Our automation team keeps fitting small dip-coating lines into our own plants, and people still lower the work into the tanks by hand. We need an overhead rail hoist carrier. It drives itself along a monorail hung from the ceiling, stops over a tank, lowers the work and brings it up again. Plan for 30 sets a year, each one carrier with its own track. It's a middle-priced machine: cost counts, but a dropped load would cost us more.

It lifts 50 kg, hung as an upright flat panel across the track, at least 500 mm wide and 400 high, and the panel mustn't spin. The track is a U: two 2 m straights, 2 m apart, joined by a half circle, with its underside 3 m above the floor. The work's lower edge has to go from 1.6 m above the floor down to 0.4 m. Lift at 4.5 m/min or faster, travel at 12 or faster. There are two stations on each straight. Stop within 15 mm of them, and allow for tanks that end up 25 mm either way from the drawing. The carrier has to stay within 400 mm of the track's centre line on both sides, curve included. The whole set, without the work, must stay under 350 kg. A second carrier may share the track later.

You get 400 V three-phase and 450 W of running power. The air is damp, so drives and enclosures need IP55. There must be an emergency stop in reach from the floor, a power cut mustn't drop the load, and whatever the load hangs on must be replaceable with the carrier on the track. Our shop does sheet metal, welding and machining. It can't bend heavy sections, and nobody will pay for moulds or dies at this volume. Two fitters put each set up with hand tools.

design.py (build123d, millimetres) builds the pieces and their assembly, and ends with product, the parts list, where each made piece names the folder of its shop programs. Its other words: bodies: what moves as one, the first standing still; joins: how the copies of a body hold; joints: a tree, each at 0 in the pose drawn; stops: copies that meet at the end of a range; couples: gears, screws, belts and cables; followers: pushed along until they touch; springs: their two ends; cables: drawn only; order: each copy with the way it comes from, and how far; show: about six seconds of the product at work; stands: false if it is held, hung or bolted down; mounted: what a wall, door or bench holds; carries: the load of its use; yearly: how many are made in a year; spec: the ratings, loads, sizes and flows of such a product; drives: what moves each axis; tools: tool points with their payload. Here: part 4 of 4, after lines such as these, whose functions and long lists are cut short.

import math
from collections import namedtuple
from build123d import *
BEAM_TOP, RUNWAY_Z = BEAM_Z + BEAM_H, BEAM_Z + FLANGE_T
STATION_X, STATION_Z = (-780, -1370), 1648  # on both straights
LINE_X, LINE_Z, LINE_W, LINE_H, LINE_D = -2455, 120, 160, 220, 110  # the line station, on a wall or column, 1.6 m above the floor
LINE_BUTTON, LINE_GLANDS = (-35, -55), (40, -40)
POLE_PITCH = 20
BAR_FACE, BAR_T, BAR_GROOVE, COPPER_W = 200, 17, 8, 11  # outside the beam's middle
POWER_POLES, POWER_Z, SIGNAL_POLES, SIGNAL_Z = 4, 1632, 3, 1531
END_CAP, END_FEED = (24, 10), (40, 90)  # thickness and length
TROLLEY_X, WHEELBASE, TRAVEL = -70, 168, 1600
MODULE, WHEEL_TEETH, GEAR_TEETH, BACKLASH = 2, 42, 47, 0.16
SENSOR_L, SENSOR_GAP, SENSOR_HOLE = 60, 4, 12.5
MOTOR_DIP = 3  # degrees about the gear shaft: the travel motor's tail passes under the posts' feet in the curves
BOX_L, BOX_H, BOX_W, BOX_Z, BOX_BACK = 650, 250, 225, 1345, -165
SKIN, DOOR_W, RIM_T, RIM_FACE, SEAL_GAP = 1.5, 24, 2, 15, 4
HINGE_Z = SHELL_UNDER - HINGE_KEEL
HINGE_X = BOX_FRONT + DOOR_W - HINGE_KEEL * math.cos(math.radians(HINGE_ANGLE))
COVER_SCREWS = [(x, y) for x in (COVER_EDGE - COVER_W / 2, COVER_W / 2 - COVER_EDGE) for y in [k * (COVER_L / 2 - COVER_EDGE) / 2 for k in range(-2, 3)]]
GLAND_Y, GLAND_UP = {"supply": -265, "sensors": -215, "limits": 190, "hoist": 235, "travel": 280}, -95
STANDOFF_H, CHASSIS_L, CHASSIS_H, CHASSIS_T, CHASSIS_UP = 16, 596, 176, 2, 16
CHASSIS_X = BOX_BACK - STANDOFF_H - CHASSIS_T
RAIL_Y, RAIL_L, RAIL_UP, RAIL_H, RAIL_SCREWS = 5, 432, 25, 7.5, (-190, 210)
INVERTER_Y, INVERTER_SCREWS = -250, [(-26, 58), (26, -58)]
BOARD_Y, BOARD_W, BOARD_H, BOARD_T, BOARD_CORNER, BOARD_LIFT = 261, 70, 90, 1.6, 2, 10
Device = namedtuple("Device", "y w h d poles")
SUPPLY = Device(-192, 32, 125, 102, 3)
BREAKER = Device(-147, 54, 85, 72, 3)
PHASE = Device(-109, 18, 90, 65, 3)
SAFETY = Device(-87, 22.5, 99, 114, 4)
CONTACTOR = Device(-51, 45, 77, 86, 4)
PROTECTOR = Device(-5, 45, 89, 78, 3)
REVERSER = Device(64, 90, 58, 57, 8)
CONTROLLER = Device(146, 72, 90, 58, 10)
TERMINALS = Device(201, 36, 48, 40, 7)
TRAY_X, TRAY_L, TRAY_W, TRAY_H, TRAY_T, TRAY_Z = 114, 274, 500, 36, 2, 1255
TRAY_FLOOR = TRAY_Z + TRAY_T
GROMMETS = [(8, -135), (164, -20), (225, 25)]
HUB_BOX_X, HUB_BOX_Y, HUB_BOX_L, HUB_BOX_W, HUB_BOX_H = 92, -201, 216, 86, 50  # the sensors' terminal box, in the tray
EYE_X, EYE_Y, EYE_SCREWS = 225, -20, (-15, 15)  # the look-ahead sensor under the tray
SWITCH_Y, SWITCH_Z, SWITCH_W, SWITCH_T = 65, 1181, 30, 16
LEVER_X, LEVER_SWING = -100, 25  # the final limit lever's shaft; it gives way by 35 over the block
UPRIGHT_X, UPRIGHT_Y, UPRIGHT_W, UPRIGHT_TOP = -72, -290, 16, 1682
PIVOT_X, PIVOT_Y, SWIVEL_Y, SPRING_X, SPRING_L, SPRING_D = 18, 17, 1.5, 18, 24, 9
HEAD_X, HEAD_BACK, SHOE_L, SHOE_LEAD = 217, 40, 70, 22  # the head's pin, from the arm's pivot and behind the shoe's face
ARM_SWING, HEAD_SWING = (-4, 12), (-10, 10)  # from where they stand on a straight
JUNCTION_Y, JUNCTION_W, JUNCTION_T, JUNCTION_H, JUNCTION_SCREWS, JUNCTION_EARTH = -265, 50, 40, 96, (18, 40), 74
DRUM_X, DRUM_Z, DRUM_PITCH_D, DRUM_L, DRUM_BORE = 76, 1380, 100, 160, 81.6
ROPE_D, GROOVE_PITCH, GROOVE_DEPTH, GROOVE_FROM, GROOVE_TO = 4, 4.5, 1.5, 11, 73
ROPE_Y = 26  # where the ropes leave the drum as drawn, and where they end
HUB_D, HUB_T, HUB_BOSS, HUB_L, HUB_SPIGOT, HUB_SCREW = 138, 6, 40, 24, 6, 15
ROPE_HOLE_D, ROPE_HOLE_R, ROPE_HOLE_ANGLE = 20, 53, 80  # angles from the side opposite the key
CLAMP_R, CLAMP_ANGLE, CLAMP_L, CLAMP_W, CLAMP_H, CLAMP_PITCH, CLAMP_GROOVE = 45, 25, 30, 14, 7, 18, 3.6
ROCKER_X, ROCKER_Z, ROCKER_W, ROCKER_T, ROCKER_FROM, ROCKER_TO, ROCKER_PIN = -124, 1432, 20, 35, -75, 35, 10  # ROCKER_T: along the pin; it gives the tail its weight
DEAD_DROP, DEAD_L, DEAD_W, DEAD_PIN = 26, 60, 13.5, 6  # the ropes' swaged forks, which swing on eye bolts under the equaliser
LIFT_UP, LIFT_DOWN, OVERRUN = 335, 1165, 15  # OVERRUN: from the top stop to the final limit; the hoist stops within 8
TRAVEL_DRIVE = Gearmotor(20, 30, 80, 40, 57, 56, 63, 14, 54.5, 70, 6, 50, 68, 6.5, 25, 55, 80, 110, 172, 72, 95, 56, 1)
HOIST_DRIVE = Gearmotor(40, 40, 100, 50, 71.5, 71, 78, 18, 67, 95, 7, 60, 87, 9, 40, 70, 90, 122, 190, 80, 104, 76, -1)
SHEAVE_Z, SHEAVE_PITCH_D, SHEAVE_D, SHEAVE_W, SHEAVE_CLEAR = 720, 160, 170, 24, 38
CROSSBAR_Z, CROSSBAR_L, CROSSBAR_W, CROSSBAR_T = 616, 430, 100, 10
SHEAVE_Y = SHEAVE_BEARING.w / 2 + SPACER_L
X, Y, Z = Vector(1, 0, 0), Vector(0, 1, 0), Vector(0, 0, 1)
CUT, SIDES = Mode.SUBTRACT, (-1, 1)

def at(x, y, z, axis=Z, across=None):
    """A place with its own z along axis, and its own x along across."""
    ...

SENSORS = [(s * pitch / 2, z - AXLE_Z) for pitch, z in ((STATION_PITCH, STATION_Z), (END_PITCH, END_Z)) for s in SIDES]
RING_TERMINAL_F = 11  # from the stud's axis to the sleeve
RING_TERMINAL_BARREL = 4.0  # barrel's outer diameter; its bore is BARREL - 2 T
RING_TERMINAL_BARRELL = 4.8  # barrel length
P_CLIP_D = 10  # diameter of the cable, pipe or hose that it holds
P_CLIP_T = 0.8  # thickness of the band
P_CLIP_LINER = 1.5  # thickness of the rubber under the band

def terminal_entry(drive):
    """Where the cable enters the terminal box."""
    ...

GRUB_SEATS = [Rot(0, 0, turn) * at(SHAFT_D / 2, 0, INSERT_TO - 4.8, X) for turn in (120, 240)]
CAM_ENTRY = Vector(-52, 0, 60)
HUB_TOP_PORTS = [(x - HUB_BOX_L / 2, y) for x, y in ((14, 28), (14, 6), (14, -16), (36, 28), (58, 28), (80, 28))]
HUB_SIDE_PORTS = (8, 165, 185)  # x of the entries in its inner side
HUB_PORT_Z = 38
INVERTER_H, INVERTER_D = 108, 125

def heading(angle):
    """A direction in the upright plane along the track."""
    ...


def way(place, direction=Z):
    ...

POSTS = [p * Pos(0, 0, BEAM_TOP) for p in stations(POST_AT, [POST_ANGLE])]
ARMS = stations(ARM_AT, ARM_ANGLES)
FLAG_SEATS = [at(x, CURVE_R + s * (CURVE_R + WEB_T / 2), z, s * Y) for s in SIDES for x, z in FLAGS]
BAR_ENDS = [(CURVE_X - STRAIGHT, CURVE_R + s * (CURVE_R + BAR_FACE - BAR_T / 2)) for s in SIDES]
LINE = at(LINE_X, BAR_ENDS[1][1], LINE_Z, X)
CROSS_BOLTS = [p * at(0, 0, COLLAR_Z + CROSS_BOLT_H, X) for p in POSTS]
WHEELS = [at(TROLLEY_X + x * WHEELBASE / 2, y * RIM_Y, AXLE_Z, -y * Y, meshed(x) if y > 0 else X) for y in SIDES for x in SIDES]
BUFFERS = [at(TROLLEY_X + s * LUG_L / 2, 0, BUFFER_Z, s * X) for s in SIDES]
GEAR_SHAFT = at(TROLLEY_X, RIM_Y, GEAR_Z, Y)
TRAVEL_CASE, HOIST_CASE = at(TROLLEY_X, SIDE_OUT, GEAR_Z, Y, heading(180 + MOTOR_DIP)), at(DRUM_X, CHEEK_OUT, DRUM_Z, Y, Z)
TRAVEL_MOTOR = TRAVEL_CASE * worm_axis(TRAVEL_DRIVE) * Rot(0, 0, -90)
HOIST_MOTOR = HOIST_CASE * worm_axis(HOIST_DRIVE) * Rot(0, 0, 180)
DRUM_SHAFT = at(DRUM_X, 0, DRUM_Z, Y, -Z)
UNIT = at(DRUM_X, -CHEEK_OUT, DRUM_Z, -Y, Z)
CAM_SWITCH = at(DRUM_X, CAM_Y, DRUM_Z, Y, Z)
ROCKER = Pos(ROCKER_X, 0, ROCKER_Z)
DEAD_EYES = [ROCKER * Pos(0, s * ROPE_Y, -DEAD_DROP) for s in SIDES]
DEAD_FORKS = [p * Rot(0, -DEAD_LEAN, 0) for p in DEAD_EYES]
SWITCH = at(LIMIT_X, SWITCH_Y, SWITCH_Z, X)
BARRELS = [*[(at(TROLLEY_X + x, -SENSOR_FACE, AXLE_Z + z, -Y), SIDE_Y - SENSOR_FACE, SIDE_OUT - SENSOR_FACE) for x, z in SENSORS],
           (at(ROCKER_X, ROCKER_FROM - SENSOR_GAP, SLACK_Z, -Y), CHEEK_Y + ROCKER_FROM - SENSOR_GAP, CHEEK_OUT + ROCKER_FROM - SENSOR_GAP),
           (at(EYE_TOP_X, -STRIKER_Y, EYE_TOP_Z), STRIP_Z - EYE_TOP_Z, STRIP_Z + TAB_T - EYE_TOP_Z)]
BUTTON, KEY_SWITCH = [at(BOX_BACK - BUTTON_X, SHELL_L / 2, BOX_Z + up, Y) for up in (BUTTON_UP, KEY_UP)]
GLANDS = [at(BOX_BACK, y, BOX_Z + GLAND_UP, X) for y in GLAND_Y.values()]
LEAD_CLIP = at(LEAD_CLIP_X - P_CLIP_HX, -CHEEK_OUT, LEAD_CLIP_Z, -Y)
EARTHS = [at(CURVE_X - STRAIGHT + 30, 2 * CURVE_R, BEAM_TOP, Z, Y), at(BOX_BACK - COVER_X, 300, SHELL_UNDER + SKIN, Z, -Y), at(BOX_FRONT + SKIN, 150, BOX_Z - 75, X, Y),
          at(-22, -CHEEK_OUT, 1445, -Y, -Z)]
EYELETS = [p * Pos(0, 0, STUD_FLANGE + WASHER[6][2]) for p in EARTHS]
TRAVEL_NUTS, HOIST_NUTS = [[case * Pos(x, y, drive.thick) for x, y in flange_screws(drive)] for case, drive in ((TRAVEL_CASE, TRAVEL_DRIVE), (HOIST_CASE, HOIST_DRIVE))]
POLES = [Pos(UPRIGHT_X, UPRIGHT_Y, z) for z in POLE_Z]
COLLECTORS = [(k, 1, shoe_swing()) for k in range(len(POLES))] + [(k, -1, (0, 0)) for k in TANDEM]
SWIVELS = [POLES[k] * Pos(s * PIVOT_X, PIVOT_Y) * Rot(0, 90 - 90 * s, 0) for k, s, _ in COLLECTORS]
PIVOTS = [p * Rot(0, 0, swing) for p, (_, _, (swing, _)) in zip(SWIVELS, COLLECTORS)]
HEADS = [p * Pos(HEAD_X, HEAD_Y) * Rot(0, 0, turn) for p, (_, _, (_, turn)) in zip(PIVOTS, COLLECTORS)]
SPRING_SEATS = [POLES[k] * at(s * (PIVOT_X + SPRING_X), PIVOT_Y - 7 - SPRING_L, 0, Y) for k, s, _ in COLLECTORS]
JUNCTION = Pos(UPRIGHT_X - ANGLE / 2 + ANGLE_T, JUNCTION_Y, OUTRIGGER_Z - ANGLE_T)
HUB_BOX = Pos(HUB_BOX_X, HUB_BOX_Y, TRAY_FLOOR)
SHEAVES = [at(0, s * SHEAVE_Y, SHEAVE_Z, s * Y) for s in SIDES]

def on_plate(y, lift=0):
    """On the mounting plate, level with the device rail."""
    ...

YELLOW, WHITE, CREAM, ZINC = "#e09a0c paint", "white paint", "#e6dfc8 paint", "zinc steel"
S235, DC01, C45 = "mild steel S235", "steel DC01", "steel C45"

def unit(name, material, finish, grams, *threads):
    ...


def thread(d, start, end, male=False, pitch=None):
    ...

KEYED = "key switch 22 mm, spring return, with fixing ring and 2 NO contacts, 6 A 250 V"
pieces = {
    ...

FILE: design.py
    "Key contacts": unit(KEYED, "PA6", "grey plastic", 32, thread(22, (0, 0, -SKIN), (0, 0, -13.5), pitch=1.5)),
    "Device rail": unit("DIN rail 35 x 7.5, EN 60715", S235, ZINC, 140),
    "Inverter": unit("frequency inverter 400 V, 0.4 kW, 1.5 A", "ABS", "dark grey plastic", 900),
    "Power supply": unit("rail power supply 400 V to 24 V, 60 W, 2.5 A", "aluminium", "aluminium", 450),
    "Main breaker": unit("circuit breaker and isolator, 3 poles, 400 V, C 4 A", "PA6", "white plastic", 340),
    "Phase relay": unit("phase failure and phase sequence relay, 3 x 400 V, 1 contact 5 A", "PA6", "light grey plastic", 80),
    "Safety relay": unit("emergency stop safety relay 24 V, two channels, monitored start, 3 contacts 6 A", "PA6", "yellow plastic", 190),
    "Main contactor": unit("contactor 3 poles with auxiliary and mirror contact, 400 V 9 A, coil 24 V", "PA6", "dark grey plastic", 480),
    "Motor protector": unit("motor protection switch 400 V, 0.63 to 1 A, with auxiliary contact", "PA6", "grey plastic", 260),
    "Reversing contactor": unit("interlocked reversing contactor pair with auxiliary contacts, 400 V 6 A, coils 24 V", "PA6", "light grey plastic", 480),
    "Controller": unit("programmable controller 24 V, 12 inputs, 8 relay outputs", "ABS", "blue grey plastic", 240),
    "Terminal row": unit("row of two-tier rail terminals 2.5 mm2, 500 V 24 A, with earth terminal", "PA6", "grey plastic", 110),
}


def one(*names):
    return [f"{name}-1" for name in names]


def many(name, count, first=1):
    return [f"{name}-{k}" for k in range(first, first + count)]


def pairs(join, firsts, seconds):
    """Joins between two lists of copies; a single copy is joined to each of the others."""
    firsts = [firsts] * len(seconds) if isinstance(firsts, str) else firsts
    return [[a, b, join] for a, b in zip(firsts, seconds)]


N_POSTS, N_ARMS, N_FLAGS, N_POLES, N_SHOES = len(POSTS), len(ARMS), len(FLAG_SEATS), len(POLES), len(COLLECTORS)
WHEEL_NAMES = many("Plain wheel", 2) + many("Gear wheel", 2)
DEVICES = one("Power supply", "Main breaker", "Phase relay", "Safety relay", "Main contactor", "Motor protector", "Reversing contactor", "Controller", "Terminal row")
CONDUCTORS = many("Power conductor", POWER_POLES) + many("Signal conductor", SIGNAL_POLES)
EARTH_PARTS = ("Earth stud", "Earth washer", "Earth terminal", "Earth sleeve", "Earth nut")

bodies = {
    "track": one("Straight runway"),

    "carrier": [
        *one("Idle plate", "Drive plate", "Travel reducer", "Travel motor", "Travel brake", "Travel cowl", "Top plate", "Near cheek", "Far cheek", "Back plate", "Outrigger", "Limit bar", "Tray", "Sensor box", "Collision sensor",
             "Sensor bracket", "Switch tab", "Final limit switch", "Upper limit sensor", "Travel ring", "Hoist ring", "Bearing housing", "Drum outer ring", "Hoist reducer", "Hoist motor", "Hoist brake", "Hoist cowl", "Geared limit switch",
             "Rope guide", "Equaliser pin", "Equaliser circlip", "Upright foot", "Upright", "Junction box", "Box shell", "Box roof", "Box floor", "Box rim", "Door", "Door gasket", "Nameplate", "Bottom cover", "Cover gasket",
             "Stop button", "Stop contacts", "Mounting plate", "Device rail", "Inverter", "Relay board", "Lead clip", "Clip liner", "Clip screw", "Keeper nut", "Keeper screw", "Key switch", "Key contacts",
             "Stay lug", "Stay standoff", "Door stay", "Stay door screw", "Stay wall screw"), *DEVICES, *[copy for name in EARTH_PARTS for copy in many(name, 3, 2)],
        *[copy for count, names in (
            (2, ("Load pin", "Pin sleeve", "Frame lug", "Buffer plate", "Equaliser lug", "Buffer stud", "Buffer", "Sensor box screw", "Collision screw", "Switch screw", "Bearing washer", "Bearing bolt", "Bearing nut",
                 "Geared limit screw", "Guide screw", "Upright bolt", "Junction screw", "Hinge pin", "Hinge socket", "Latch base", "Latch lever", "Latch bail", "Latch catch", "Stay sleeve", "Stay wave washer",
                 "Rail screw", "Inverter screw")),
            (3, ("Grommet", "Stay washer")),
            (4, ("Wheel axle", "Axle circlip", "Axle washer", "Axle nut", "Travel screw", "Spacer washer", "Pin washer", "Pin nut", "Tray screw", "Bracket screw", "Hoist washer", "Hoist bolt", "Box seal", "Box bolt", "Plate nut", "Plate standoff", "Plate screw",
                 "Board standoff", "Board screw", "Drop stop", "Travel nut", "Hoist nut", "Latch stud", "Latch nut")),
            (len(BARRELS) - 1, ("Proximity sensor",)), (2 * len(BARRELS), ("Sensor nut",)),
            (len(GLANDS), ("Gland", "Gland nut")), (len(COVER_SCREWS), ("Cover nut", "Cover sleeve", "Cover screw")), (N_POLES, ("Collector base", "Collector screw")), (8, ("Wheel inner ring",)), (N_SHOES, ("Collector spring",)),
        ) for name in names for copy in many(name, count)]],
    **{f"wheel {k + 1}": [name, f"Wheel circlip-{k + 1}", *many("Wheel outer ring", 2, 2 * k + 1)] for k, name in enumerate(WHEEL_NAMES)},
    "drive gear": [*one("Drive gear", "Gear shaft", "Gear key", "Travel key", "Travel worm wheel"), *many("Gear circlip", 2)],
    "travel rotor": one("Travel rotor"),
    "drum": [*one("Drum", "Drum shaft", "Hoist key", "Drum circlip", "Drum inner ring", "Hoist worm wheel", "Geared limit shaft"), *many("Drum hub", 2), *many("Hub screw", 2), *many("Grub screw", 2), *many("Drum key", 2), *many("Rope clamp", 4), *many("Clamp screw", 8)],
    "hoist rotor": one("Hoist rotor"),
    "equaliser": [*one("Equaliser"), *many("Eye bolt", 2), *many("Terminal nut", 6)],
    **{f"fork {k}": [f"Rope terminal-{k}", f"Terminal pin-{k}", f"Terminal circlip-{k}"] for k in (1, 2)},
    "final limit": one("Final limit lever"),
    "hanger": [*one("Sheave guard", "Sheave axle", "Crossbar", "Work panel"), *many("Sheave spacer", 4), *many("Rod nut", 16),
               *[copy for name in ("Block cheek", "Trunnion", "Sheave inner ring", "Block circlip", "Crossbar lug", "Striker arm", "Trunnion shim", "Trunnion bolt", "Inner rod", "Outer rod") for copy in many(name, 2)]],
    **{f"sheave {k}": [f"Sheave-{k}", f"Sheave outer ring-{k}", f"Sheave circlip-{k}"] for k in (1, 2)},
    **{f"{body} {k}": [f"Collector {part}-{k}" for part in parts] for body, parts in (("swivel", ["swivel"]), ("collector", ["arm"]), ("head", ["head", "shoe"])) for k in range(1, N_SHOES + 1)},
}

# All welds are MAG fillets, but for the box's TIG corners, the beam's butt joints, which are ground flush, and the earth studs, which are shot on and masked from the paint.
# The folded corners of door, tray and work panel are TIG welded too; a piece has no join to itself
# Screws in tapped metal and plain nuts go in with medium thread glue, which also seals those in the box's wall; it is not listed
joins = [
    *[join for part in ("Straight", "Curve") for flange in ("runway", "top") for join in pairs("weld", many(f"{part} web", 2), many(f"{part} {flange}", 2))],
    *[join for part in ("runway", "web", "top") for join in pairs("weld", many(f"Straight {part}", 2), many(f"Curve {part}", 2)) + [[f"Curve {part}-1", f"Curve {part}-2", "weld"]]],
    *pairs("weld", "Idle plate-1", many("Drop stop", 2)), *pairs("weld", "Drive plate-1", many("Drop stop", 2, 3)),
    *[join for a, b in (("Post foot", "Post stub"), ("Post stub", "Post collar"), ("Post tube", "Ceiling plate")) for join in pairs("weld", many(a, N_POSTS), many(b, N_POSTS))],
    *pairs("weld", many("Bar arm", N_ARMS), many("Bar leg", N_ARMS)),
    *pairs("snap", "Power bar-1", many("Power hanger", N_ARMS)), *pairs("snap", "Signal bar-1", many("Signal hanger", N_ARMS)),
    *pairs("press", "Power bar-1", one("Power end cap", "Mains inlet")), *pairs("press", "Signal bar-1", one("Signal end cap", "Signal feed")),
    *[join for k, name in enumerate(WHEEL_NAMES) for join in pairs("press", name, many("Wheel outer ring", 2, 2 * k + 1))],
    *pairs("weld", "Top plate-1", one("Near cheek", "Far cheek", "Back plate") + many("Frame lug", 2) + many("Buffer plate", 2) + many("Equaliser lug", 2)),
    *pairs("weld", "Near cheek-1", one("Back plate", "Outrigger", "Limit bar")), *pairs("weld", "Far cheek-1", one("Back plate", "Limit bar")),
    *[join for lug in many("Frame lug", 2) for join in pairs("weld", lug, many("Buffer plate", 2))],
    ["Upright-1", "Upright foot-1", "weld"], *pairs("snap", "Tray-1", many("Grommet", 3)),
    *pairs("weld", "Drum-1", many("Drum hub", 2)),
    *pairs("weld", "Box shell-1", one("Box roof", "Box floor", "Box rim")), *pairs("weld", "Box rim-1", one("Box roof", "Box floor")), *pairs("weld", "Box floor-1", many("Hinge pin", 2)),
    *pairs("weld", "Door-1", many("Hinge socket", 2) + many("Latch catch", 2) + one("Stay lug")),
    *pairs("glue", "Door-1", one("Door gasket", "Nameplate")), ["Bottom cover-1", "Cover gasket-1", "glue"], *pairs("weld", ["Straight top-2", "Box floor-1", "Door-1", "Near cheek-1"], many("Earth stud", len(EARTHS))),
    *pairs("press", "Box roof-1", many("Latch stud", 4)), *pairs("press", "Box floor-1", many("Cover nut", len(COVER_SCREWS)) + one("Keeper nut")), *pairs("press", "Box shell-1", many("Plate standoff", 4) + one("Stay standoff")),
    *pairs("press", "Mounting plate-1", many("Board standoff", 4) + many("Plate nut", 4)),
    *pairs("snap", "Device rail-1", DEVICES),
    *pairs("weld", "Sheave guard-1", many("Block cheek", 2)), *pairs("weld", many("Block cheek", 2), many("Trunnion", 2)), *pairs("weld", "Crossbar-1", many("Crossbar lug", 2)),
    *pairs("press", many("Sheave", 2), many("Sheave outer ring", 2)),
]


def hinge(name, place, on="carrier", **more):
    return {"name": name, "type": "hinge", "on": on, "moves": name, "at": list(place.position), "axis": way(place), **more}


LIFT_PER_DEGREE = math.pi * DRUM_PITCH_D / 360 / 2  # two falls to each rope
joints = [
    {"name": "travel", "type": "slide", "on": "track", "moves": "carrier", "at": [TROLLEY_X, 0, RUNWAY_Z], "axis": [1, 0, 0], "range": [-TRAVEL, 0]},
    {"name": "lift", "type": "cord", "on": "carrier", "moves": "hanger", "at": [0, 0, DRUM_Z], "axis": [0, 0, -1], "range": [-LIFT_UP, LIFT_DOWN]},
    *[hinge(f"wheel {k + 1}", at(*w.position, Y)) for k, w in enumerate(WHEELS)],
    hinge("drive gear", GEAR_SHAFT), hinge("travel rotor", TRAVEL_MOTOR), hinge("drum", DRUM_SHAFT, range=[-LIFT_UP / LIFT_PER_DEGREE, LIFT_DOWN / LIFT_PER_DEGREE]), hinge("hoist rotor", HOIST_MOTOR),
    hinge("equaliser", at(*ROCKER.position, X), range=[-17, 18], holds_by="load"),
    # The forks follow their falls, which lean from 1.4 to 7 degrees
    *[hinge(f"fork {k + 1}", at(*p.position, -Y), "equaliser", range=[-15, 15], holds_by="load") for k, p in enumerate(DEAD_EYES)],
    hinge("final limit", at(LEVER_X, SWITCH_Y, SWITCH_Z, -Y), range=[0, LEVER_SWING], holds_by="load"),
    *[hinge(f"sheave {k + 1}", at(*p.position, Y), "hanger") for k, p in enumerate(SHEAVES)],
    # A collector's swivel lets the shoe follow its groove up and down, by 9 each way; where the bar is level, only the shoe's play in the groove is free
    *[hinge(f"swivel {k + 1}", at(*p.position, Y), range=[-0.3, 0.3], holds_by="load") for k, p in enumerate(SWIVELS)],
    # Its arm swings in by 6.5 degrees in the curve, which leaves 20 at the shoe for wear and the bar's give
    *[hinge(f"collector {k + 1}", p, f"swivel {k + 1}", range=[a - swing for a in ARM_SWING]) for k, (p, (_, _, (swing, _))) in enumerate(zip(PIVOTS, COLLECTORS))],
    *[hinge(f"head {k + 1}", p, f"collector {k + 1}", range=[a - turn for a in HEAD_SWING], holds_by="load") for k, (p, (_, _, (_, turn))) in enumerate(zip(HEADS, COLLECTORS))],
]

couples = [
    *[{"follows": f"wheel {k}", "drive": "travel", "between": [WHEEL_NAMES[k - 1], "Straight runway-1"], "friction": True} for k in (1, 2, 3)],
    {"follows": "drive gear", "drive": "wheel 3", "ratio": -WHEEL_TEETH / GEAR_TEETH, "between": ["Drive gear-1", "Gear wheel-1"]},
    {"follows": "wheel 4", "drive": "drive gear", "ratio": -GEAR_TEETH / WHEEL_TEETH, "between": ["Gear wheel-2", "Drive gear-1"]},
    {"follows": "travel rotor", "drive": "drive gear", "ratio": TRAVEL_DRIVE.ratio, "between": one("Travel rotor", "Travel worm wheel"), "unit": True},
    {"follows": "lift", "drive": "drum", "ratio": LIFT_PER_DEGREE, "drum": "Drum-1"},
    {"follows": "hoist rotor", "drive": "drum", "ratio": HOIST_DRIVE.ratio, "between": one("Hoist rotor", "Hoist worm wheel"), "unit": True},
]

# Travel: 0.64 N m x 20 x 0.7 x 42/47 x 0.95 = 7.6 N m on wheels of 65, at 75 rpm. Hoist: 1.27 N m x 40 x 0.63 = 32 N m at 33.75 rpm, which lifts 1280 N at 5.3 m/min.
# The leading station sensor meets a flag 210 before the station; the ramp to creep speed (67 mm/s) takes 119, and both sensors are on from 10 before it, where the last 9 begin.
# Hanger, panel and 50 kg ask 16 N m of the drum; the hoist's brake of 2.5 N m holds 100 N m there.
# Gears and drum have no guards: the beam must hang 3 m or more above the floor, which puts them out of reach
drives = [
    {"joint": "travel", "by": one("Travel motor", "Travel rotor"), "rated": 230, "peak": 345, "speed": 255, "brake": True},
    {"joint": "drum", "by": one("Hoist motor", "Hoist rotor"), "rated": 32, "peak": 58, "speed": 202, "brake": True},
]


def spot(place, x=0, y=0, z=0):
    return (place * Pos(x, y, z)).position


def lead(d, *corners, finish="grey rubber", bodies=("carrier", "carrier")):
    """A cable along straight runs between corners, which it rounds at 6 diameters or more where there is room."""
    points = [Vector(c) for c in corners]
    ways = [(b - a).normalized() for a, b in zip(points, points[1:])]
    through = [[bodies[0], list(points[0]), list(ways[0])]]
    for k, (corner, before, after) in enumerate(zip(points[1:], ways, ways[1:])):
        room = min((corner - points[k]).length / (2 if k else 1.02), (points[k + 2] - corner).length / (2 if k + 3 < len(points) else 1.02))
        back = min(max(6 * d, 25) * math.tan(math.radians(before.get_angle(after) / 2)), 0.98 * room)
        through += [[bodies[1], list(corner - before * back), list(before)], [bodies[1], list(corner + after * back), list(after)]]
    return {"d": d, "finish": finish, "through": through + [[bodies[1], list(points[-1]), list(ways[-1])]]}


def rope(side):
    """From the drum down round a sheave, and up to its terminal on the equaliser."""
    r, y, end = SHEAVE_PITCH_D / 2, side * SHEAVE_Y, spot(DEAD_FORKS[side > 0], z=-DEAD_L)
    start = Vector(DRUM_X + DRUM_PITCH_D / 2, side * ROPE_Y, DRUM_Z)
    turn = [(Vector(0, y, SHEAVE_Z) + heading(a) * r, heading(a - 90)) for a in (-4, -47, -90, -133, -176)]
    through = [["carrier", list(start), list((turn[0][0] - start).normalized())], *[["hanger", list(p), list(w)] for p, w in turn], [f"fork {1 + (side > 0)}", list(end), list((end - turn[-1][0]).normalized())]]
    return {"d": ROPE_D, "finish": "stainless steel", "through": through}


def winding(side):
    """The same rope from there back along its groove, through the hub's flange and under the two clamps."""
    r, slope, centre = DRUM_PITCH_D / 2, GROOVE_PITCH / (math.pi * DRUM_PITCH_D), Vector(DRUM_X, 0, DRUM_Z)
    hole, face = 11 * 360 + 90 - ROPE_HOLE_ANGLE, DRUM_L / 2 + HUB_T + ROPE_D / 2
    steps = [(a, r, ROPE_Y + GROOVE_PITCH * a / 360, slope) for a in range(0, 11 * 360 - 44, 45)]
    steps += [(hole - 22, r + 0.5, DRUM_L / 2 - 3, 0), (hole, ROPE_HOLE_R - 1, (DRUM_L + HUB_T) / 2, 0.9), (hole + 20, r - 1, face + 0.5, 0)]
    steps += [(hole + ROPE_HOLE_ANGLE + a, CLAMP_R, face - 0.2, 0) for a in (-CLAMP_ANGLE, CLAMP_ANGLE, CLAMP_ANGLE + 20)]
    through = [["drum", list(centre + heading(a) * radius + Y * side * y), list((heading(a + 90) + Y * side * rise).normalized())] for a, radius, y, rise in steps]
    return {"d": ROPE_D, "finish": "stainless steel", "through": through}


def collector_lead(k):
    """From the head in a loop to the junction box; the backward ones pass outside the door's latch."""
    pole, side, _ = COLLECTORS[k]
    start, entry = spot(HEADS[k], SHOE_LEAD, 2), spot(JUNCTION, JUNCTION_T + 10, 5 * (k % 3 - 1), -36 + 5 * (k // 3 - 1))
    y, low = -BAR_FACE - 52 - 3.5 * (N_POLES - pole), 1482 - 4 * (N_POLES - pole) * (side > 0)
    back = [(start.X, y - 22, start.Z), (start.X + 30, y - 22, low + 14), (UPRIGHT_X - 120, y, low + 14), (UPRIGHT_X + 60, y, low + 5 * (pole - 3)), (UPRIGHT_X + 90, entry.Y, entry.Z + 22), (UPRIGHT_X + 70, entry.Y, entry.Z)]
    front = [(start.X, y, start.Z), (start.X - 30, y, low), (entry.X + 60, entry.Y, entry.Z)]
    return lead(3, start, *(front if side > 0 else back), entry, finish="black rubber", bodies=(f"head {k + 1}", "carrier"))


def trolley_lead(tail, dx, dy, port):
    """From a sensor on the idle plate, through the clip on the frame, to the sensor box."""
    x, y = CLIPPED.X + dx, tail.Y - 27 + dy
    return lead(4, tail, (tail.X, y, tail.Z), (x, y, 1535), (x, dy - 138, 1480), *[(x, CLIPPED.Y + dy, CLIPPED.Z + z) for z in (26, -28)], (port.X, port.Y, 1350), port)


def line_lead(d, gland, z):
    """From the line station up to an end feed."""
    start, (x, y) = spot(LINE, gland, LINE_H / 2 + 22, LINE_D / 2), BAR_ENDS[1]
    return lead(d, start, (start.X, start.Y, z), (x - 220, y, z), (x - END_FEED[1], y, z), bodies=("track", "track"))


def terminal(device, offset, side, depth=18):
    """A point on a device's upper or lower face."""
    return Vector(CHASSIS_X - RAIL_H - depth, device.y + offset, BOX_Z + RAIL_UP + side * device.h / 2)


def link(a, b, level, finish):
    """A bundle of panel wires from one terminal over or under the devices to another."""
    return lead(4, a, (a.X, a.Y, BOX_Z + level), (b.X, b.Y, BOX_Z + level), b, finish=f"{finish} plastic")


def indoors(gland, end, lane, outside=45):
    """The corners from outside a gland, along the box's floor and up to a terminal."""
    y, z = GLAND_Y[gland], BOX_Z + GLAND_UP
    return [(BOX_BACK + 25 + outside, y, z), (lane, y, z), (lane, end.Y, z), (end.X, end.Y, z + 35), end]


INVERTER = Device(INVERTER_Y, 68, INVERTER_H, INVERTER_D, 6)
BOARD_PLUGS = [spot(on_plate(BOARD_Y, BOARD_LIFT - CHASSIS_T + BOARD_T), x, y, 5) for x, y in ((0, 41), (0, -41))]
PORTS = [spot(HUB_BOX, x, y, HUB_BOX_H + 6) for x, y in HUB_TOP_PORTS]
SIDE_PORTS = [Vector(x, HUB_BOX_Y + HUB_BOX_W / 2 + 4, TRAY_FLOOR + HUB_PORT_Z) for x in HUB_SIDE_PORTS]
TAILS = [spot(p, z=SENSOR_L) for p, _, _ in BARRELS]
TRAVEL_ENTRY, HOIST_ENTRY = spot(TRAVEL_MOTOR, *terminal_entry(TRAVEL_DRIVE)), spot(HOIST_MOTOR, *terminal_entry(HOIST_DRIVE))
SUPPLY_OUT, CAM_OUT, STOP_OUT, KEY_OUT = spot(JUNCTION, JUNCTION_T / 2, 0, -JUNCTION_H - 12), spot(CAM_SWITCH, *CAM_ENTRY), spot(BUTTON, z=-47), spot(KEY_SWITCH, z=-47)
FRAME_EARTH = spot(JUNCTION, JUNCTION_T / 2, JUNCTION_W / 2 + 8, -JUNCTION_EARTH)
STOP_IN, KEY_IN = terminal(SAFETY, 0, 1, 70), terminal(SAFETY, 0, -1, 70)
CLIPPED = spot(LEAD_CLIP, z=P_CLIP_D / 2 + P_CLIP_LINER + P_CLIP_T)
EYELET_ENDS = [spot(p, RING_TERMINAL_F + RING_TERMINAL_BARRELL - 1, z=RING_TERMINAL_BARREL / 2) for p in EYELETS]
INLET_TOP, INLET_UNDER, FEED_TOP = [Vector(BAR_ENDS[1][0] - 40, BAR_ENDS[1][1], z + s * (poles * POLE_PITCH / 2 + 4))
                                    for z, poles, s in ((POWER_Z, POWER_POLES, 1), (POWER_Z, POWER_POLES, -1), (SIGNAL_Z, SIGNAL_POLES, 1))]
BRAKE_CORES = [terminal(TERMINALS, 0, -1, 26), terminal(INVERTER, 20, -1, 45)]
EARTH_WIRE = "#8cc820 plastic"

# Supply rails
#   400 V, three phases, 1.2 A (4 A when the hoist starts): line station, mains inlet, bars 1 to 3 from the top, collectors 1 to 3, junction box, supply cable, terminal row, main breaker, main contactor.
#   24 V, 2.5 A: power supply behind the main breaker; feeds the controller, the safety relay, the sensors, the contactors' coils and the relay board.
#   24 V signals from the line station: return on bar 4, station on bar 6 (collectors 6 and 9), start on bar 7; supply cable, terminal row, controller and safety relay.
#   Earth: mains inlet, signal feed, bar 5, both collectors 5 and 8, junction box; from there to the frame's stud, and by the supply cable to the terminal row, the studs on the box and its door, and both motors.
#     The upright is bonded by its serrated bolts on bare pads. The beam has its own stud, wired to the mains inlet.
# Consumers
#   Travel motor, 0.35 A: inverter (1.5 A), travel cable.  Its brake, 0.5 A: fuse F1 and relay K1, two cores of the same cable.
#   Hoist motor, 0.62 A: motor protector and reversing contactors (6 A), hoist cable.  Its brake, 0.62 A: fuse F2 and relay K2, two cores of the same cable.
#     The brake's own current passes the auxiliary contacts of main contactor, motor protector and reversing contactors, so that it closes with the motor off even if K2 sticks.
#     A Zener diode across each brake lets it close in 0.05 s.
#   Geared limit switch (top, bottom, two dip heights): controller inputs 1 to 4, limits cable. Its fifth cam is the lower final limit.
#   Two station sensors, slack-rope sensor, upper limit sensor, collision sensor: controller inputs 5 to 9, sensor box, sensors cable. Station, start and the safety relay's state: inputs 10 to 12.
#   Two end sensors, normally closed: each in series with one direction input of the inverter, which ramps down whatever the controller asks; sensor box, sensors cable.
# Stopping
#   The line station's mushroom button, in reach from the floor, drops the line contactor: the bars go dead and both brakes close. Only its start button brings them back.
#   On the carrier, the fitter's stop button, both final limits and the phase relay open the safety relay. That drops the main contactor, which cuts off both motors and both brakes' feed.
#   The safety relay closes again only on a new pulse from the start button, and only if the contactor's mirror contact shows that it had opened.
#   The key switch bridges the final limits while it is held, to run the block off them.
cables = [
    *[rope(s) for s in SIDES], *[winding(s) for s in SIDES], *[collector_lead(k) for k in range(N_SHOES)],
    line_lead(12, LINE_GLANDS[0], POWER_Z), line_lead(9, LINE_GLANDS[1], SIGNAL_Z),
    lead(9, SUPPLY_OUT, *indoors("supply", terminal(TERMINALS, -12, -1), -262, SUPPLY_OUT.X - BOX_BACK - 25)),
    lead(8, TRAVEL_ENTRY, TRAVEL_ENTRY + heading(270 + MOTOR_DIP) * 55, (-115, 240, 1490), (-90, GLAND_Y["travel"], 1400), *indoors("travel", terminal(INVERTER, 0, -1, 70), -300, 50)),
    lead(8, HOIST_ENTRY, HOIST_ENTRY + Y * 45, (-20, HOIST_ENTRY.Y + 45, 1440), (-60, GLAND_Y["hoist"], 1340), *indoors("hoist", terminal(REVERSER, 25, -1), -280, 50)),
    lead(6, CAM_OUT, CAM_OUT - Z * 24, (-40, CAM_OUT.Y - 30, CAM_OUT.Z - 24), (-55, GLAND_Y["limits"], CAM_OUT.Z - 24), *indoors("limits", terminal(CONTROLLER, -5, -1), -232, 40)),
    lead(7, PORTS[2], PORTS[2] + Z * 30, (-48, GLAND_Y["sensors"], PORTS[2].Z + 30), *indoors("sensors", terminal(CONTROLLER, -20, -1), -246, 70)),
    *[trolley_lead(tail, dx, dy, PORTS[k]) for tail, (dx, dy, k) in zip(TAILS, ((-2, -2, 0), (2, 2, 5), (-2, 2, 3), (2, -2, 4)))],
    lead(4, TAILS[4], TAILS[4] - Y * 30, (ROCKER_X, PORTS[1].Y, 1360), (PORTS[1].X, PORTS[1].Y, 1360), PORTS[1]),
    lead(4, TAILS[5], TAILS[5] + Z * 60, (*GROMMETS[0], TAILS[5].Z + 60), (*GROMMETS[0], SIDE_PORTS[0].Z), SIDE_PORTS[0]),
    lead(4, (EYE_X - 25, EYE_Y, TRAY_Z - 8), (EYE_X - 42, EYE_Y, TRAY_Z - 8), (EYE_X - 44, EYE_Y, TRAY_Z - 40), (*GROMMETS[1], TRAY_Z - 40), (*GROMMETS[1], SIDE_PORTS[1].Z - 10), SIDE_PORTS[1] + Y * 30, SIDE_PORTS[1]),
    lead(5, spot(SWITCH, z=8), spot(SWITCH, z=36), (55, SWITCH_Y, 1120), (130, SWITCH_Y, 1082), (195, 45, 1076), (*GROMMETS[2], 1105), (*GROMMETS[2], SIDE_PORTS[2].Z - 10), SIDE_PORTS[2] + Y * 40, SIDE_PORTS[2]),
    link(terminal(TERMINALS, -12, 1), terminal(BREAKER, 0, 1), 104, "black"),
    link(terminal(BREAKER, 12, -1), terminal(CONTACTOR, 0, -1), -42, "black"),
    link(terminal(BREAKER, -12, -1), terminal(SUPPLY, 0, -1), -58, "black"),
    link(terminal(CONTACTOR, 10, 1, 30), terminal(PROTECTOR, 0, 1, 30), 92, "black"),
    link(terminal(CONTACTOR, -10, 1, 44), terminal(INVERTER, 0, 1, 44), 104, "black"),
    link(terminal(PROTECTOR, 0, -1), terminal(REVERSER, -25, -1), -42, "black"),
    link(terminal(SUPPLY, 0, 1, 10), terminal(CONTROLLER, -25, 1, 10), 110, "blue"),
    link(terminal(CONTROLLER, -10, 1, 30), terminal(REVERSER, 0, 1, 30), 92, "blue"),
    link(terminal(CONTROLLER, 0, 1, 36), terminal(INVERTER, 20, 1, 36), 112, "blue"),
    link(terminal(CONTROLLER, 25, 1, 10), BOARD_PLUGS[0], 98, "red"),
    link(terminal(TERMINALS, 10, -1, 10), BOARD_PLUGS[1], -48, "red"),
    link(terminal(TERMINALS, 8, 1, 25), terminal(CONTROLLER, 12, 1, 25), 88, "blue"),
    # the safety relay: stop button, key switch, 24 V, phase relay, the cores of final limits and start, and the contactor's coil and mirror contact
    *[lead(4, out, out - Y * 40, (out.X, out.Y - 90, end.Z + rise), end + Z * rise, end, finish="red plastic") for out, end, rise in ((STOP_OUT, STOP_IN, 28), (KEY_OUT, KEY_IN, -24))],
    link(terminal(SUPPLY, 0, 1, 58), terminal(SAFETY, 0, 1, 58), 110, "blue"),
    link(terminal(BREAKER, 0, -1, 34), terminal(PHASE, 0, -1, 34), -42, "black"),
    link(terminal(PHASE, -5, 1, 24), terminal(SAFETY, 6, 1, 24), 94, "red"),
    link(terminal(CONTROLLER, -30, -1, 30), terminal(SAFETY, 0, -1, 30), -50, "red"),
    link(terminal(SAFETY, 0, -1, 52), terminal(CONTACTOR, 0, -1, 52), -46, "red"),
    # the brakes' feeds through the auxiliary contacts, and their cores in both motor cables
    link(terminal(CONTACTOR, 18, 1, 5), BOARD_PLUGS[0] + Y * 8, 115, "red"),
    link(terminal(CONTACTOR, 10, 1, 50), terminal(PROTECTOR, 0, 1, 50), 92, "red"),
    link(terminal(PROTECTOR, 15, 1, 38), terminal(REVERSER, -30, 1, 38), 90, "red"),
    link(terminal(REVERSER, 30, 1, 5), BOARD_PLUGS[0] - Y * 8, 86, "red"),
    link(terminal(TERMINALS, 0, -1, 4), terminal(REVERSER, 38, -1, 4), -38, "red"),
    lead(4, BRAKE_CORES[0], BRAKE_CORES[0] - Z * 24, *[(BRAKE_CORES[1].X, p.Y, BOX_Z - 52) for p in BRAKE_CORES], BRAKE_CORES[1], finish="red plastic"),
    # earth wires; the door's is long enough for it to lie open
    lead(3, INLET_UNDER, FEED_TOP, finish=EARTH_WIRE, bodies=("track", "track")),
    lead(3, EYELET_ENDS[3], (EYELET_ENDS[3].X, EYELET_ENDS[3].Y, FRAME_EARTH.Z + 20), FRAME_EARTH + Y * 60, FRAME_EARTH, finish=EARTH_WIRE),
    lead(3, EYELET_ENDS[0], EYELET_ENDS[0] + Y * 40, INLET_TOP + (0, -60, 45), INLET_TOP + Z * 45, INLET_TOP, finish=EARTH_WIRE, bodies=("track", "track")),
    lead(3, EYELET_ENDS[1], EYELET_ENDS[1] - Y * 73, EYELET_ENDS[1] + (0, -73, 60), terminal(TERMINALS, 15, -1, 18) - Z * 35, terminal(TERMINALS, 15, -1, 18), finish=EARTH_WIRE),
    lead(3, EYELET_ENDS[2], EYELET_ENDS[2] + Y * 35, (-345, 235, 1290), (-345, 135, 1345), (-285, 135, 1310), terminal(TERMINALS, 10, -1, 26) - Z * 30, terminal(TERMINALS, 10, -1, 26), finish=EARTH_WIRE),
]


def put(copies, direction=None, travel=40, **more):
    step = {"put": [copies] if isinstance(copies, str) else copies, **more}
    return step if direction is None else {**step, "from": list(direction), "travel": travel}


def group(name, *steps):
    return {"group": name, "steps": list(steps)}


def post_steps(k):
    return [
        group(f"post foot {k}", put(f"Post foot-{k}"), put(f"Post stub-{k}", Z), put(f"Post collar-{k}", Z)), put(f"@post foot {k}", Z), put(many("Foot washer", 4, 4 * k - 3), Z), put(many("Foot bolt", 4, 4 * k - 3), Z),
        group(f"post {k}", put(f"Ceiling plate-{k}"), put(f"Post tube-{k}", -Z)), put(f"@post {k}", Z, 80),
        put(f"Cross bolt-{k}", way(CROSS_BOLTS[k - 1]), 150), put(f"Cross nut-{k}", way(CROSS_BOLTS[k - 1], -Z)),
    ]


def bracket_steps(k):
    return [group(f"bracket {k}", put(f"Bar arm-{k}"), put(f"Bar leg-{k}", -Z)), put(f"@bracket {k}", Z, 200), put([f"Arm bolt-{k}", f"Arm through bolt-{k}"], Z), put(f"Arm nut-{k}", -Z, 20)]


def flag_steps(k):
    return [put(f"Station flag-{k}", way(FLAG_SEATS[k - 1]), 60), put(many("Flag bolt", 2, 2 * k - 1), way(FLAG_SEATS[k - 1], -Z), 60)]


def flange_nut_steps(name, seats, case):
    """Each nut comes in across the motor's axis, between the reducer's flange and its case."""
    across = Vector(way(case, Y))
    return [put(f"{name}-{k + 1}", path=[[0, 12, 0], list(across * math.copysign(60, (p.position - case.position).dot(across)))]) for k, p in enumerate(seats)]


def bar_steps(use, conductors, first):
    inward = [way(p, Y) for p in ARMS]
    return [
        group(f"{use} bar", put([f"{use} bar-1", *conductors]), *[put(f"{use} hanger-{k + 1}", w) for k, w in enumerate(inward)]), put(f"@{use} bar", -Z, 200),
        *[put(f"Hanger screw-{2 * k + first}", w) for k, w in enumerate(inward)],
    ]


def wheel_steps(k):
    inward, outward = way(WHEELS[k - 1]), way(WHEELS[k - 1], -Z)
    return [
        group(f"wheel {k}", put(WHEEL_NAMES[k - 1]), *[put([f"Wheel outer ring-{n}", f"Wheel inner ring-{n}"], inward) for n in (2 * k - 1, 2 * k)], put(f"Wheel circlip-{k}", inward),
              put(f"Wheel axle-{k}", outward, 60), put(f"Axle circlip-{k}", inward)),
        put(f"@wheel {k}", inward, 60), put(f"Axle washer-{k}", outward), put(f"Axle nut-{k}", outward),
    ]


def sensor_steps(k, name):
    back, front = way(BARRELS[k - 1][0]), way(BARRELS[k - 1][0], -Z)
    return [group(f"sensor {k}", put(name), put(f"Sensor nut-{2 * k}", back)), put(f"@sensor {k}", back, 60), put(f"Sensor nut-{2 * k - 1}", path=[[c * (BARRELS[k - 1][1] + 1) for c in front], list(X * 40 if k > len(SENSORS) else Z * 60)])]


def collector_steps(k):
    arms = [n + 1 for n, (pole, _, _) in enumerate(COLLECTORS) if pole == k - 1]
    parts = [f"Collector base-{k}", *[f"Collector {part}-{n}" for n in arms for part in ("swivel", "arm", "head", "shoe")]]
    return [group(f"collector {k}", put(parts), put([f"Collector spring-{n}" for n in arms], Z)), put(f"@collector {k}", Y), put(f"Collector screw-{k}", -Y)]


def earth_steps(k):
    stud, washer, ring, sleeve, nut = [f"{name}-{k}" for name in EARTH_PARTS]
    return [put(copies, way(EARTHS[k - 1]), 20) for copies in (stud, washer, [ring, sleeve], nut)]


def drive_parts(use):
    return one(*[f"{use} {part}" for part in ("reducer", "worm wheel", "motor", "rotor", "brake", "cowl")])


# Each weldment is finished and painted before anything is screwed to it; the list has no step for the paint
order = [
    put("Straight runway-1"), *[put(name, Z) for name in ("Curve runway-1", "Curve runway-2", "Straight runway-2")],
    *[put(f"{part} {member}-{k}", Z, 160) for member in ("web", "top") for part, k in (("Straight", 1), ("Curve", 1), ("Curve", 2), ("Straight", 2))], *earth_steps(1),
    *[step for k in range(1, N_FLAGS + 1) for step in flag_steps(k)],
    *[step for k in range(1, N_POSTS + 1) for step in post_steps(k)], *[step for k in range(1, N_ARMS + 1) for step in bracket_steps(k)],
    *bar_steps("Power", CONDUCTORS[:POWER_POLES], 1), *bar_steps("Signal", CONDUCTORS[POWER_POLES:], 2), put(one("Power end cap", "Signal end cap", "Mains inlet", "Signal feed"), -X),
    group("carrier",
          # the frame, welded upside down on its top plate
          put("Top plate-1"), put(many("Equaliser lug", 2), -Z), put("Back plate-1", -Z), put(one("Near cheek", "Far cheek"), -Z, 280), put("Outrigger-1", -Y), put("Limit bar-1", -Z),
          put(many("Frame lug", 2), Z), put(many("Buffer plate", 2), Z, 70), *earth_steps(4), *[put([f"Buffer stud-{k + 1}", f"Buffer-{k + 1}"], way(p)) for k, p in enumerate(BUFFERS)],
          # the hoist
          group("equaliser", put(many("Eye bolt", 2)), put(many("Terminal nut", 2), Z), put("Equaliser-1", Z), put(many("Terminal nut", 2, 3), Z), put(many("Terminal nut", 2, 5), Z), put(many("Rope terminal", 2), -Z),
                *[step for k, s in zip((1, 2), SIDES) for step in (put(f"Terminal pin-{k}", s * Y), put(f"Terminal circlip-{k}", -s * Y, 10))]),
          *sensor_steps(5, "Proximity sensor-5"), put("@equaliser", -Z, 280), put("Equaliser pin-1", X, 300), put("Equaliser circlip-1", path=[[-6, 0, 0], [0, 0, -30], [-60, 0, 0]]),
          put("Rope guide-1", -Z, 220), put(many("Guide screw", 2), Z), put("Hoist ring-1", Y), put(drive_parts("Hoist"), Y),
          put(many("Hoist washer", 4), -Y, 260), put(many("Hoist bolt", 4), -Y, 260), *flange_nut_steps("Hoist nut", HOIST_NUTS, HOIST_CASE),
          group("drum", put("Drum-1"), put("Drum hub-1", -Y), put("Drum hub-2", Y), *[step for k, s in enumerate(SIDES) for step in (put(many("Rope clamp", 2, 2 * k + 1), s * Y), put(many("Clamp screw", 4, 4 * k + 1), s * Y))]),
          put("@drum", -Z, 230), group("drum shaft", put("Drum shaft-1"), put([*many("Drum key", 2), "Hoist key-1"], -Z)), put("@drum shaft", -Y, 420), put("Drum circlip-1", Y), put(many("Hub screw", 2), -Z, 140),
          put(one("Bearing housing", "Drum outer ring", "Drum inner ring"), -Y, 60), *[put(f"Grub screw-{k + 1}", way(UNIT * p), 30) for k, p in enumerate(GRUB_SEATS)], put(many("Bearing washer", 2), -Y), put(many("Bearing nut", 2), X, 90), put(many("Bearing bolt", 2), -Y),
          put(one("Geared limit switch", "Geared limit shaft"), Y), put(many("Geared limit screw", 2), Y, 100),
          # the trolley
          group("idle side", put("Idle plate-1"), put(many("Drop stop", 2), Y), *wheel_steps(1), *wheel_steps(2), *[step for k in range(1, len(SENSORS) + 1) for step in sensor_steps(k, f"Proximity sensor-{k}")]),
          group("drive side", put("Drive plate-1"), put(many("Drop stop", 2, 3), -Y), put(many("Travel screw", 4), -Y), *wheel_steps(3), *wheel_steps(4),
                put("Travel ring-1", Y), put(drive_parts("Travel"), Y, 60), *flange_nut_steps("Travel nut", TRAVEL_NUTS, TRAVEL_CASE),
                group("drive gear", put("Gear shaft-1"), put(one("Gear key", "Travel key"), X), put("Drive gear-1", -Y), put("Gear circlip-1", -Y)), put("@drive gear", -Y, 140), put("Gear circlip-2", Y)),
          put(many("Pin sleeve", 2), Z, 60), put(many("Load pin", 2), -Y, 200), put(many("Spacer washer", 2), -Y, 60), put(many("Spacer washer", 2, 3), Y, 60),
          put("@drive side", path=[[0, 36, 0], [-260, 0, 0]]), put("@idle side", -Y, 90),
          *[step for k, s in enumerate(SIDES) for step in (put(many("Pin washer", 2, 2 * k + 1), s * Y), put(many("Pin nut", 2, 2 * k + 1), s * Y))],
          # the tray and the switches under it
          group("tray", put("Tray-1"), *[put(name, -Z, 10) for name in many("Grommet", 3)], put("Sensor box-1", Z, 60), put(many("Sensor box screw", 2), -Z), put("Collision sensor-1", -Z), put(many("Collision screw", 2), Z, 50)),
          put("@tray", -Z, 120), put(many("Tray screw", 4), -Z),
          group("upper limit", put("Sensor bracket-1"), *sensor_steps(6, "Upper limit sensor-1")), put("@upper limit", -Z, 60),
          group("final limit", put("Switch tab-1"), put(one("Final limit switch", "Final limit lever"), -X), put(many("Switch screw", 2), -X)), put("@final limit", -Z, 60), put(many("Bracket screw", 4), -X, 80),
          put("Junction box-1", -Z, 110), put(many("Junction screw", 2), -X), put(one("Lead clip", "Clip liner"), -Y), put("Clip screw-1", -Y),
          # the control box
          group("box", put("Box floor-1"), put(many("Cover nut", len(COVER_SCREWS)) + one("Keeper nut"), Z), *earth_steps(2), group("shell", put("Box shell-1"), put(many("Plate standoff", 4), X), put("Stay standoff-1", Y)), put("@shell", Z),
                group("roof", put("Box roof-1"), put(many("Latch stud", 4), -Z)), put("@roof", Z), put("Box rim-1", -X),
                put(many("Hinge pin", 2), -Z), put(many("Gland", len(GLANDS)), X), put(many("Gland nut", len(GLANDS)), -X, 230)),
          put("@box", -X, 60), put(many("Box seal", 4), -X, 230), put(many("Box bolt", 4), -X, 230),
          group("panel", put("Mounting plate-1"), put(many("Board standoff", 4) + many("Plate nut", 4), X), put("Device rail-1", -X), put(many("Rail screw", 2), -X), put(DEVICES, -X), put("Inverter-1", -X), put(many("Inverter screw", 2), -X, 140),
                put("Relay board-1", -X), put(many("Board screw", 4), -X)),
          put("@panel", -X, 220), put(many("Plate screw", 4), -X, 220), put(one("Stop button", "Key switch"), Y), put(one("Stop contacts", "Key contacts"), path=[[0, -25, 0], [-160, 0, 0]]),
          group("door", put("Door-1"), put(many("Hinge socket", 2), -Z), put(many("Latch catch", 2), Z), put("Stay lug-1", X), *earth_steps(3), put("Door gasket-1", X), put("Nameplate-1", -X),
                *[put(name, -Y) for name in one("Door stay", "Stay sleeve", "Stay wave washer", "Stay washer", "Stay door screw")]),
          put("@door", turn={"at": [HINGE_X, 0, HINGE_Z], "axis": [0, -1, 0], "angle": 90}, path=[[0, 25, 0], [0, 0, -60]]), put("Keeper screw-1", -Z),
          put("Stay washer-3", path=[[45, 0, 0], [0, -70, 0], [0, 0, -140]]),
          *[put(name, path=[[0, -70, 0], [45, 0, 0], [0, 0, -140]]) for name in ("Stay sleeve-2", "Stay wave washer-2", "Stay washer-2", "Stay wall screw-1")],
          *[put([f"Latch {part}-{k}" for part in ("base", "lever", "bail")], path=[[-2, 0, 0], [0, 0, 25]]) for k in (1, 2)], put(many("Latch nut", 4), Z, 20),
          group("cover", put("Bottom cover-1"), put("Cover gasket-1", Z), put(many("Cover sleeve", len(COVER_SCREWS)), Z)), put("@cover", -Z), put(many("Cover screw", len(COVER_SCREWS)), -Z)),
    put("@carrier", -X, 2400), put(many("End stop", 2), -Z), put(many("Stop washer", 4), -Z, 60), put(many("Stop bolt", 4), -Z, 60),
    group("collectors", put("Upright foot-1"), put("Upright-1", Z), *[step for k in range(N_POLES, 0, -1) for step in collector_steps(k)]), put("@collectors", -Y, 160), put(many("Upright bolt", 2), Z, 240),

    group("hanger",
          put("Sheave guard-1"), put("Block cheek-1", -Y), put("Block cheek-2", Y), put("Trunnion-1", -Y), put("Trunnion-2", Y),
          *[step for k, s in zip((1, 2), SIDES) for step in (
              group(f"sheave {k}", put(f"Sheave-{k}"), put([f"Sheave outer ring-{k}", f"Sheave inner ring-{k}"], s * Y), put(f"Sheave circlip-{k}", s * Y), put(f"Sheave spacer-{2 * k}", s * Y), put(f"Sheave spacer-{2 * k - 1}", -s * Y)),
              put(f"@sheave {k}", Z, 190))],
          put("Sheave axle-1", -Y, 150), put("Block circlip-1", -Y), put("Block circlip-2", Y),
          group("crossbar", put("Crossbar-1"), put(many("Crossbar lug", 2), Z), put(many("Rod nut", 4), Z), put([*many("Inner rod", 2), *many("Outer rod", 2)], -Z, 90), put(many("Rod nut", 4, 5), -Z, 200), put(many("Rod nut", 4, 9), -Z)),
          put("@crossbar", -Z, 100), put(many("Trunnion shim", 2), Z, 60), put("Striker arm-1", -Y), put("Striker arm-2", Y), put("Trunnion bolt-1", -Y), put("Trunnion bolt-2", Y)),
    put("@hanger", -Z, 100), put("Work panel-1", -Z), put(many("Rod nut", 4, 13), path=[[0, 0, -20], [40, 0, 0]]),
    put(one("Line station", "Line stop button"), X),
]

DIP = 800 / LIFT_PER_DEGREE
product = {
    "name": "Overhead rail hoist carrier",
    "yearly": 30,
    "pieces": pieces, "bodies": bodies, "joins": joins, "joints": joints, "couples": couples, "drives": drives, "cables": cables, "order": order,
    "stops": [{"joint": "travel", "at": -TRAVEL, "between": ["Buffer-1", "End stop-1"]}],
    "followers": [{"joint": f"collector {k + 1}", "between": [f"Collector shoe-{k + 1}", CONDUCTORS[pole]], "toward": 1} for k, (pole, _, _) in enumerate(COLLECTORS)],
    "springs": [{"copy": f"Collector spring-{k + 1}", "from": ["carrier", list(p.position)], "to": [f"collector {k + 1}", list(spot(p, z=SPRING_L))]} for k, p in enumerate(SPRING_SEATS)],
    "tools": [{"on": "Crossbar-1", "at": [0, 0, CROSSBAR_Z], "payload_kg": 50}],
    "carries": [{"on": ["Crossbar-1"], "newtons": 490}],
    "stands": False, "mounted": many("Ceiling plate", N_POSTS) + one("Line station"),
    "show": [
        {"move": {"drum": -LIFT_UP / LIFT_PER_DEGREE}, "seconds": 1}, {"move": {"travel": STATION_X[1] - TROLLEY_X}, "seconds": 1.5}, {"move": {"drum": DIP}, "seconds": 1.5},
        {"move": {"drum": 0}, "seconds": 1.2}, {"move": {"travel": STATION_X[0] - TROLLEY_X}, "seconds": 1},
    ],
    "spec": {"grams": 310000, "volts": 400, "watts": 450, "ip": 55},
}
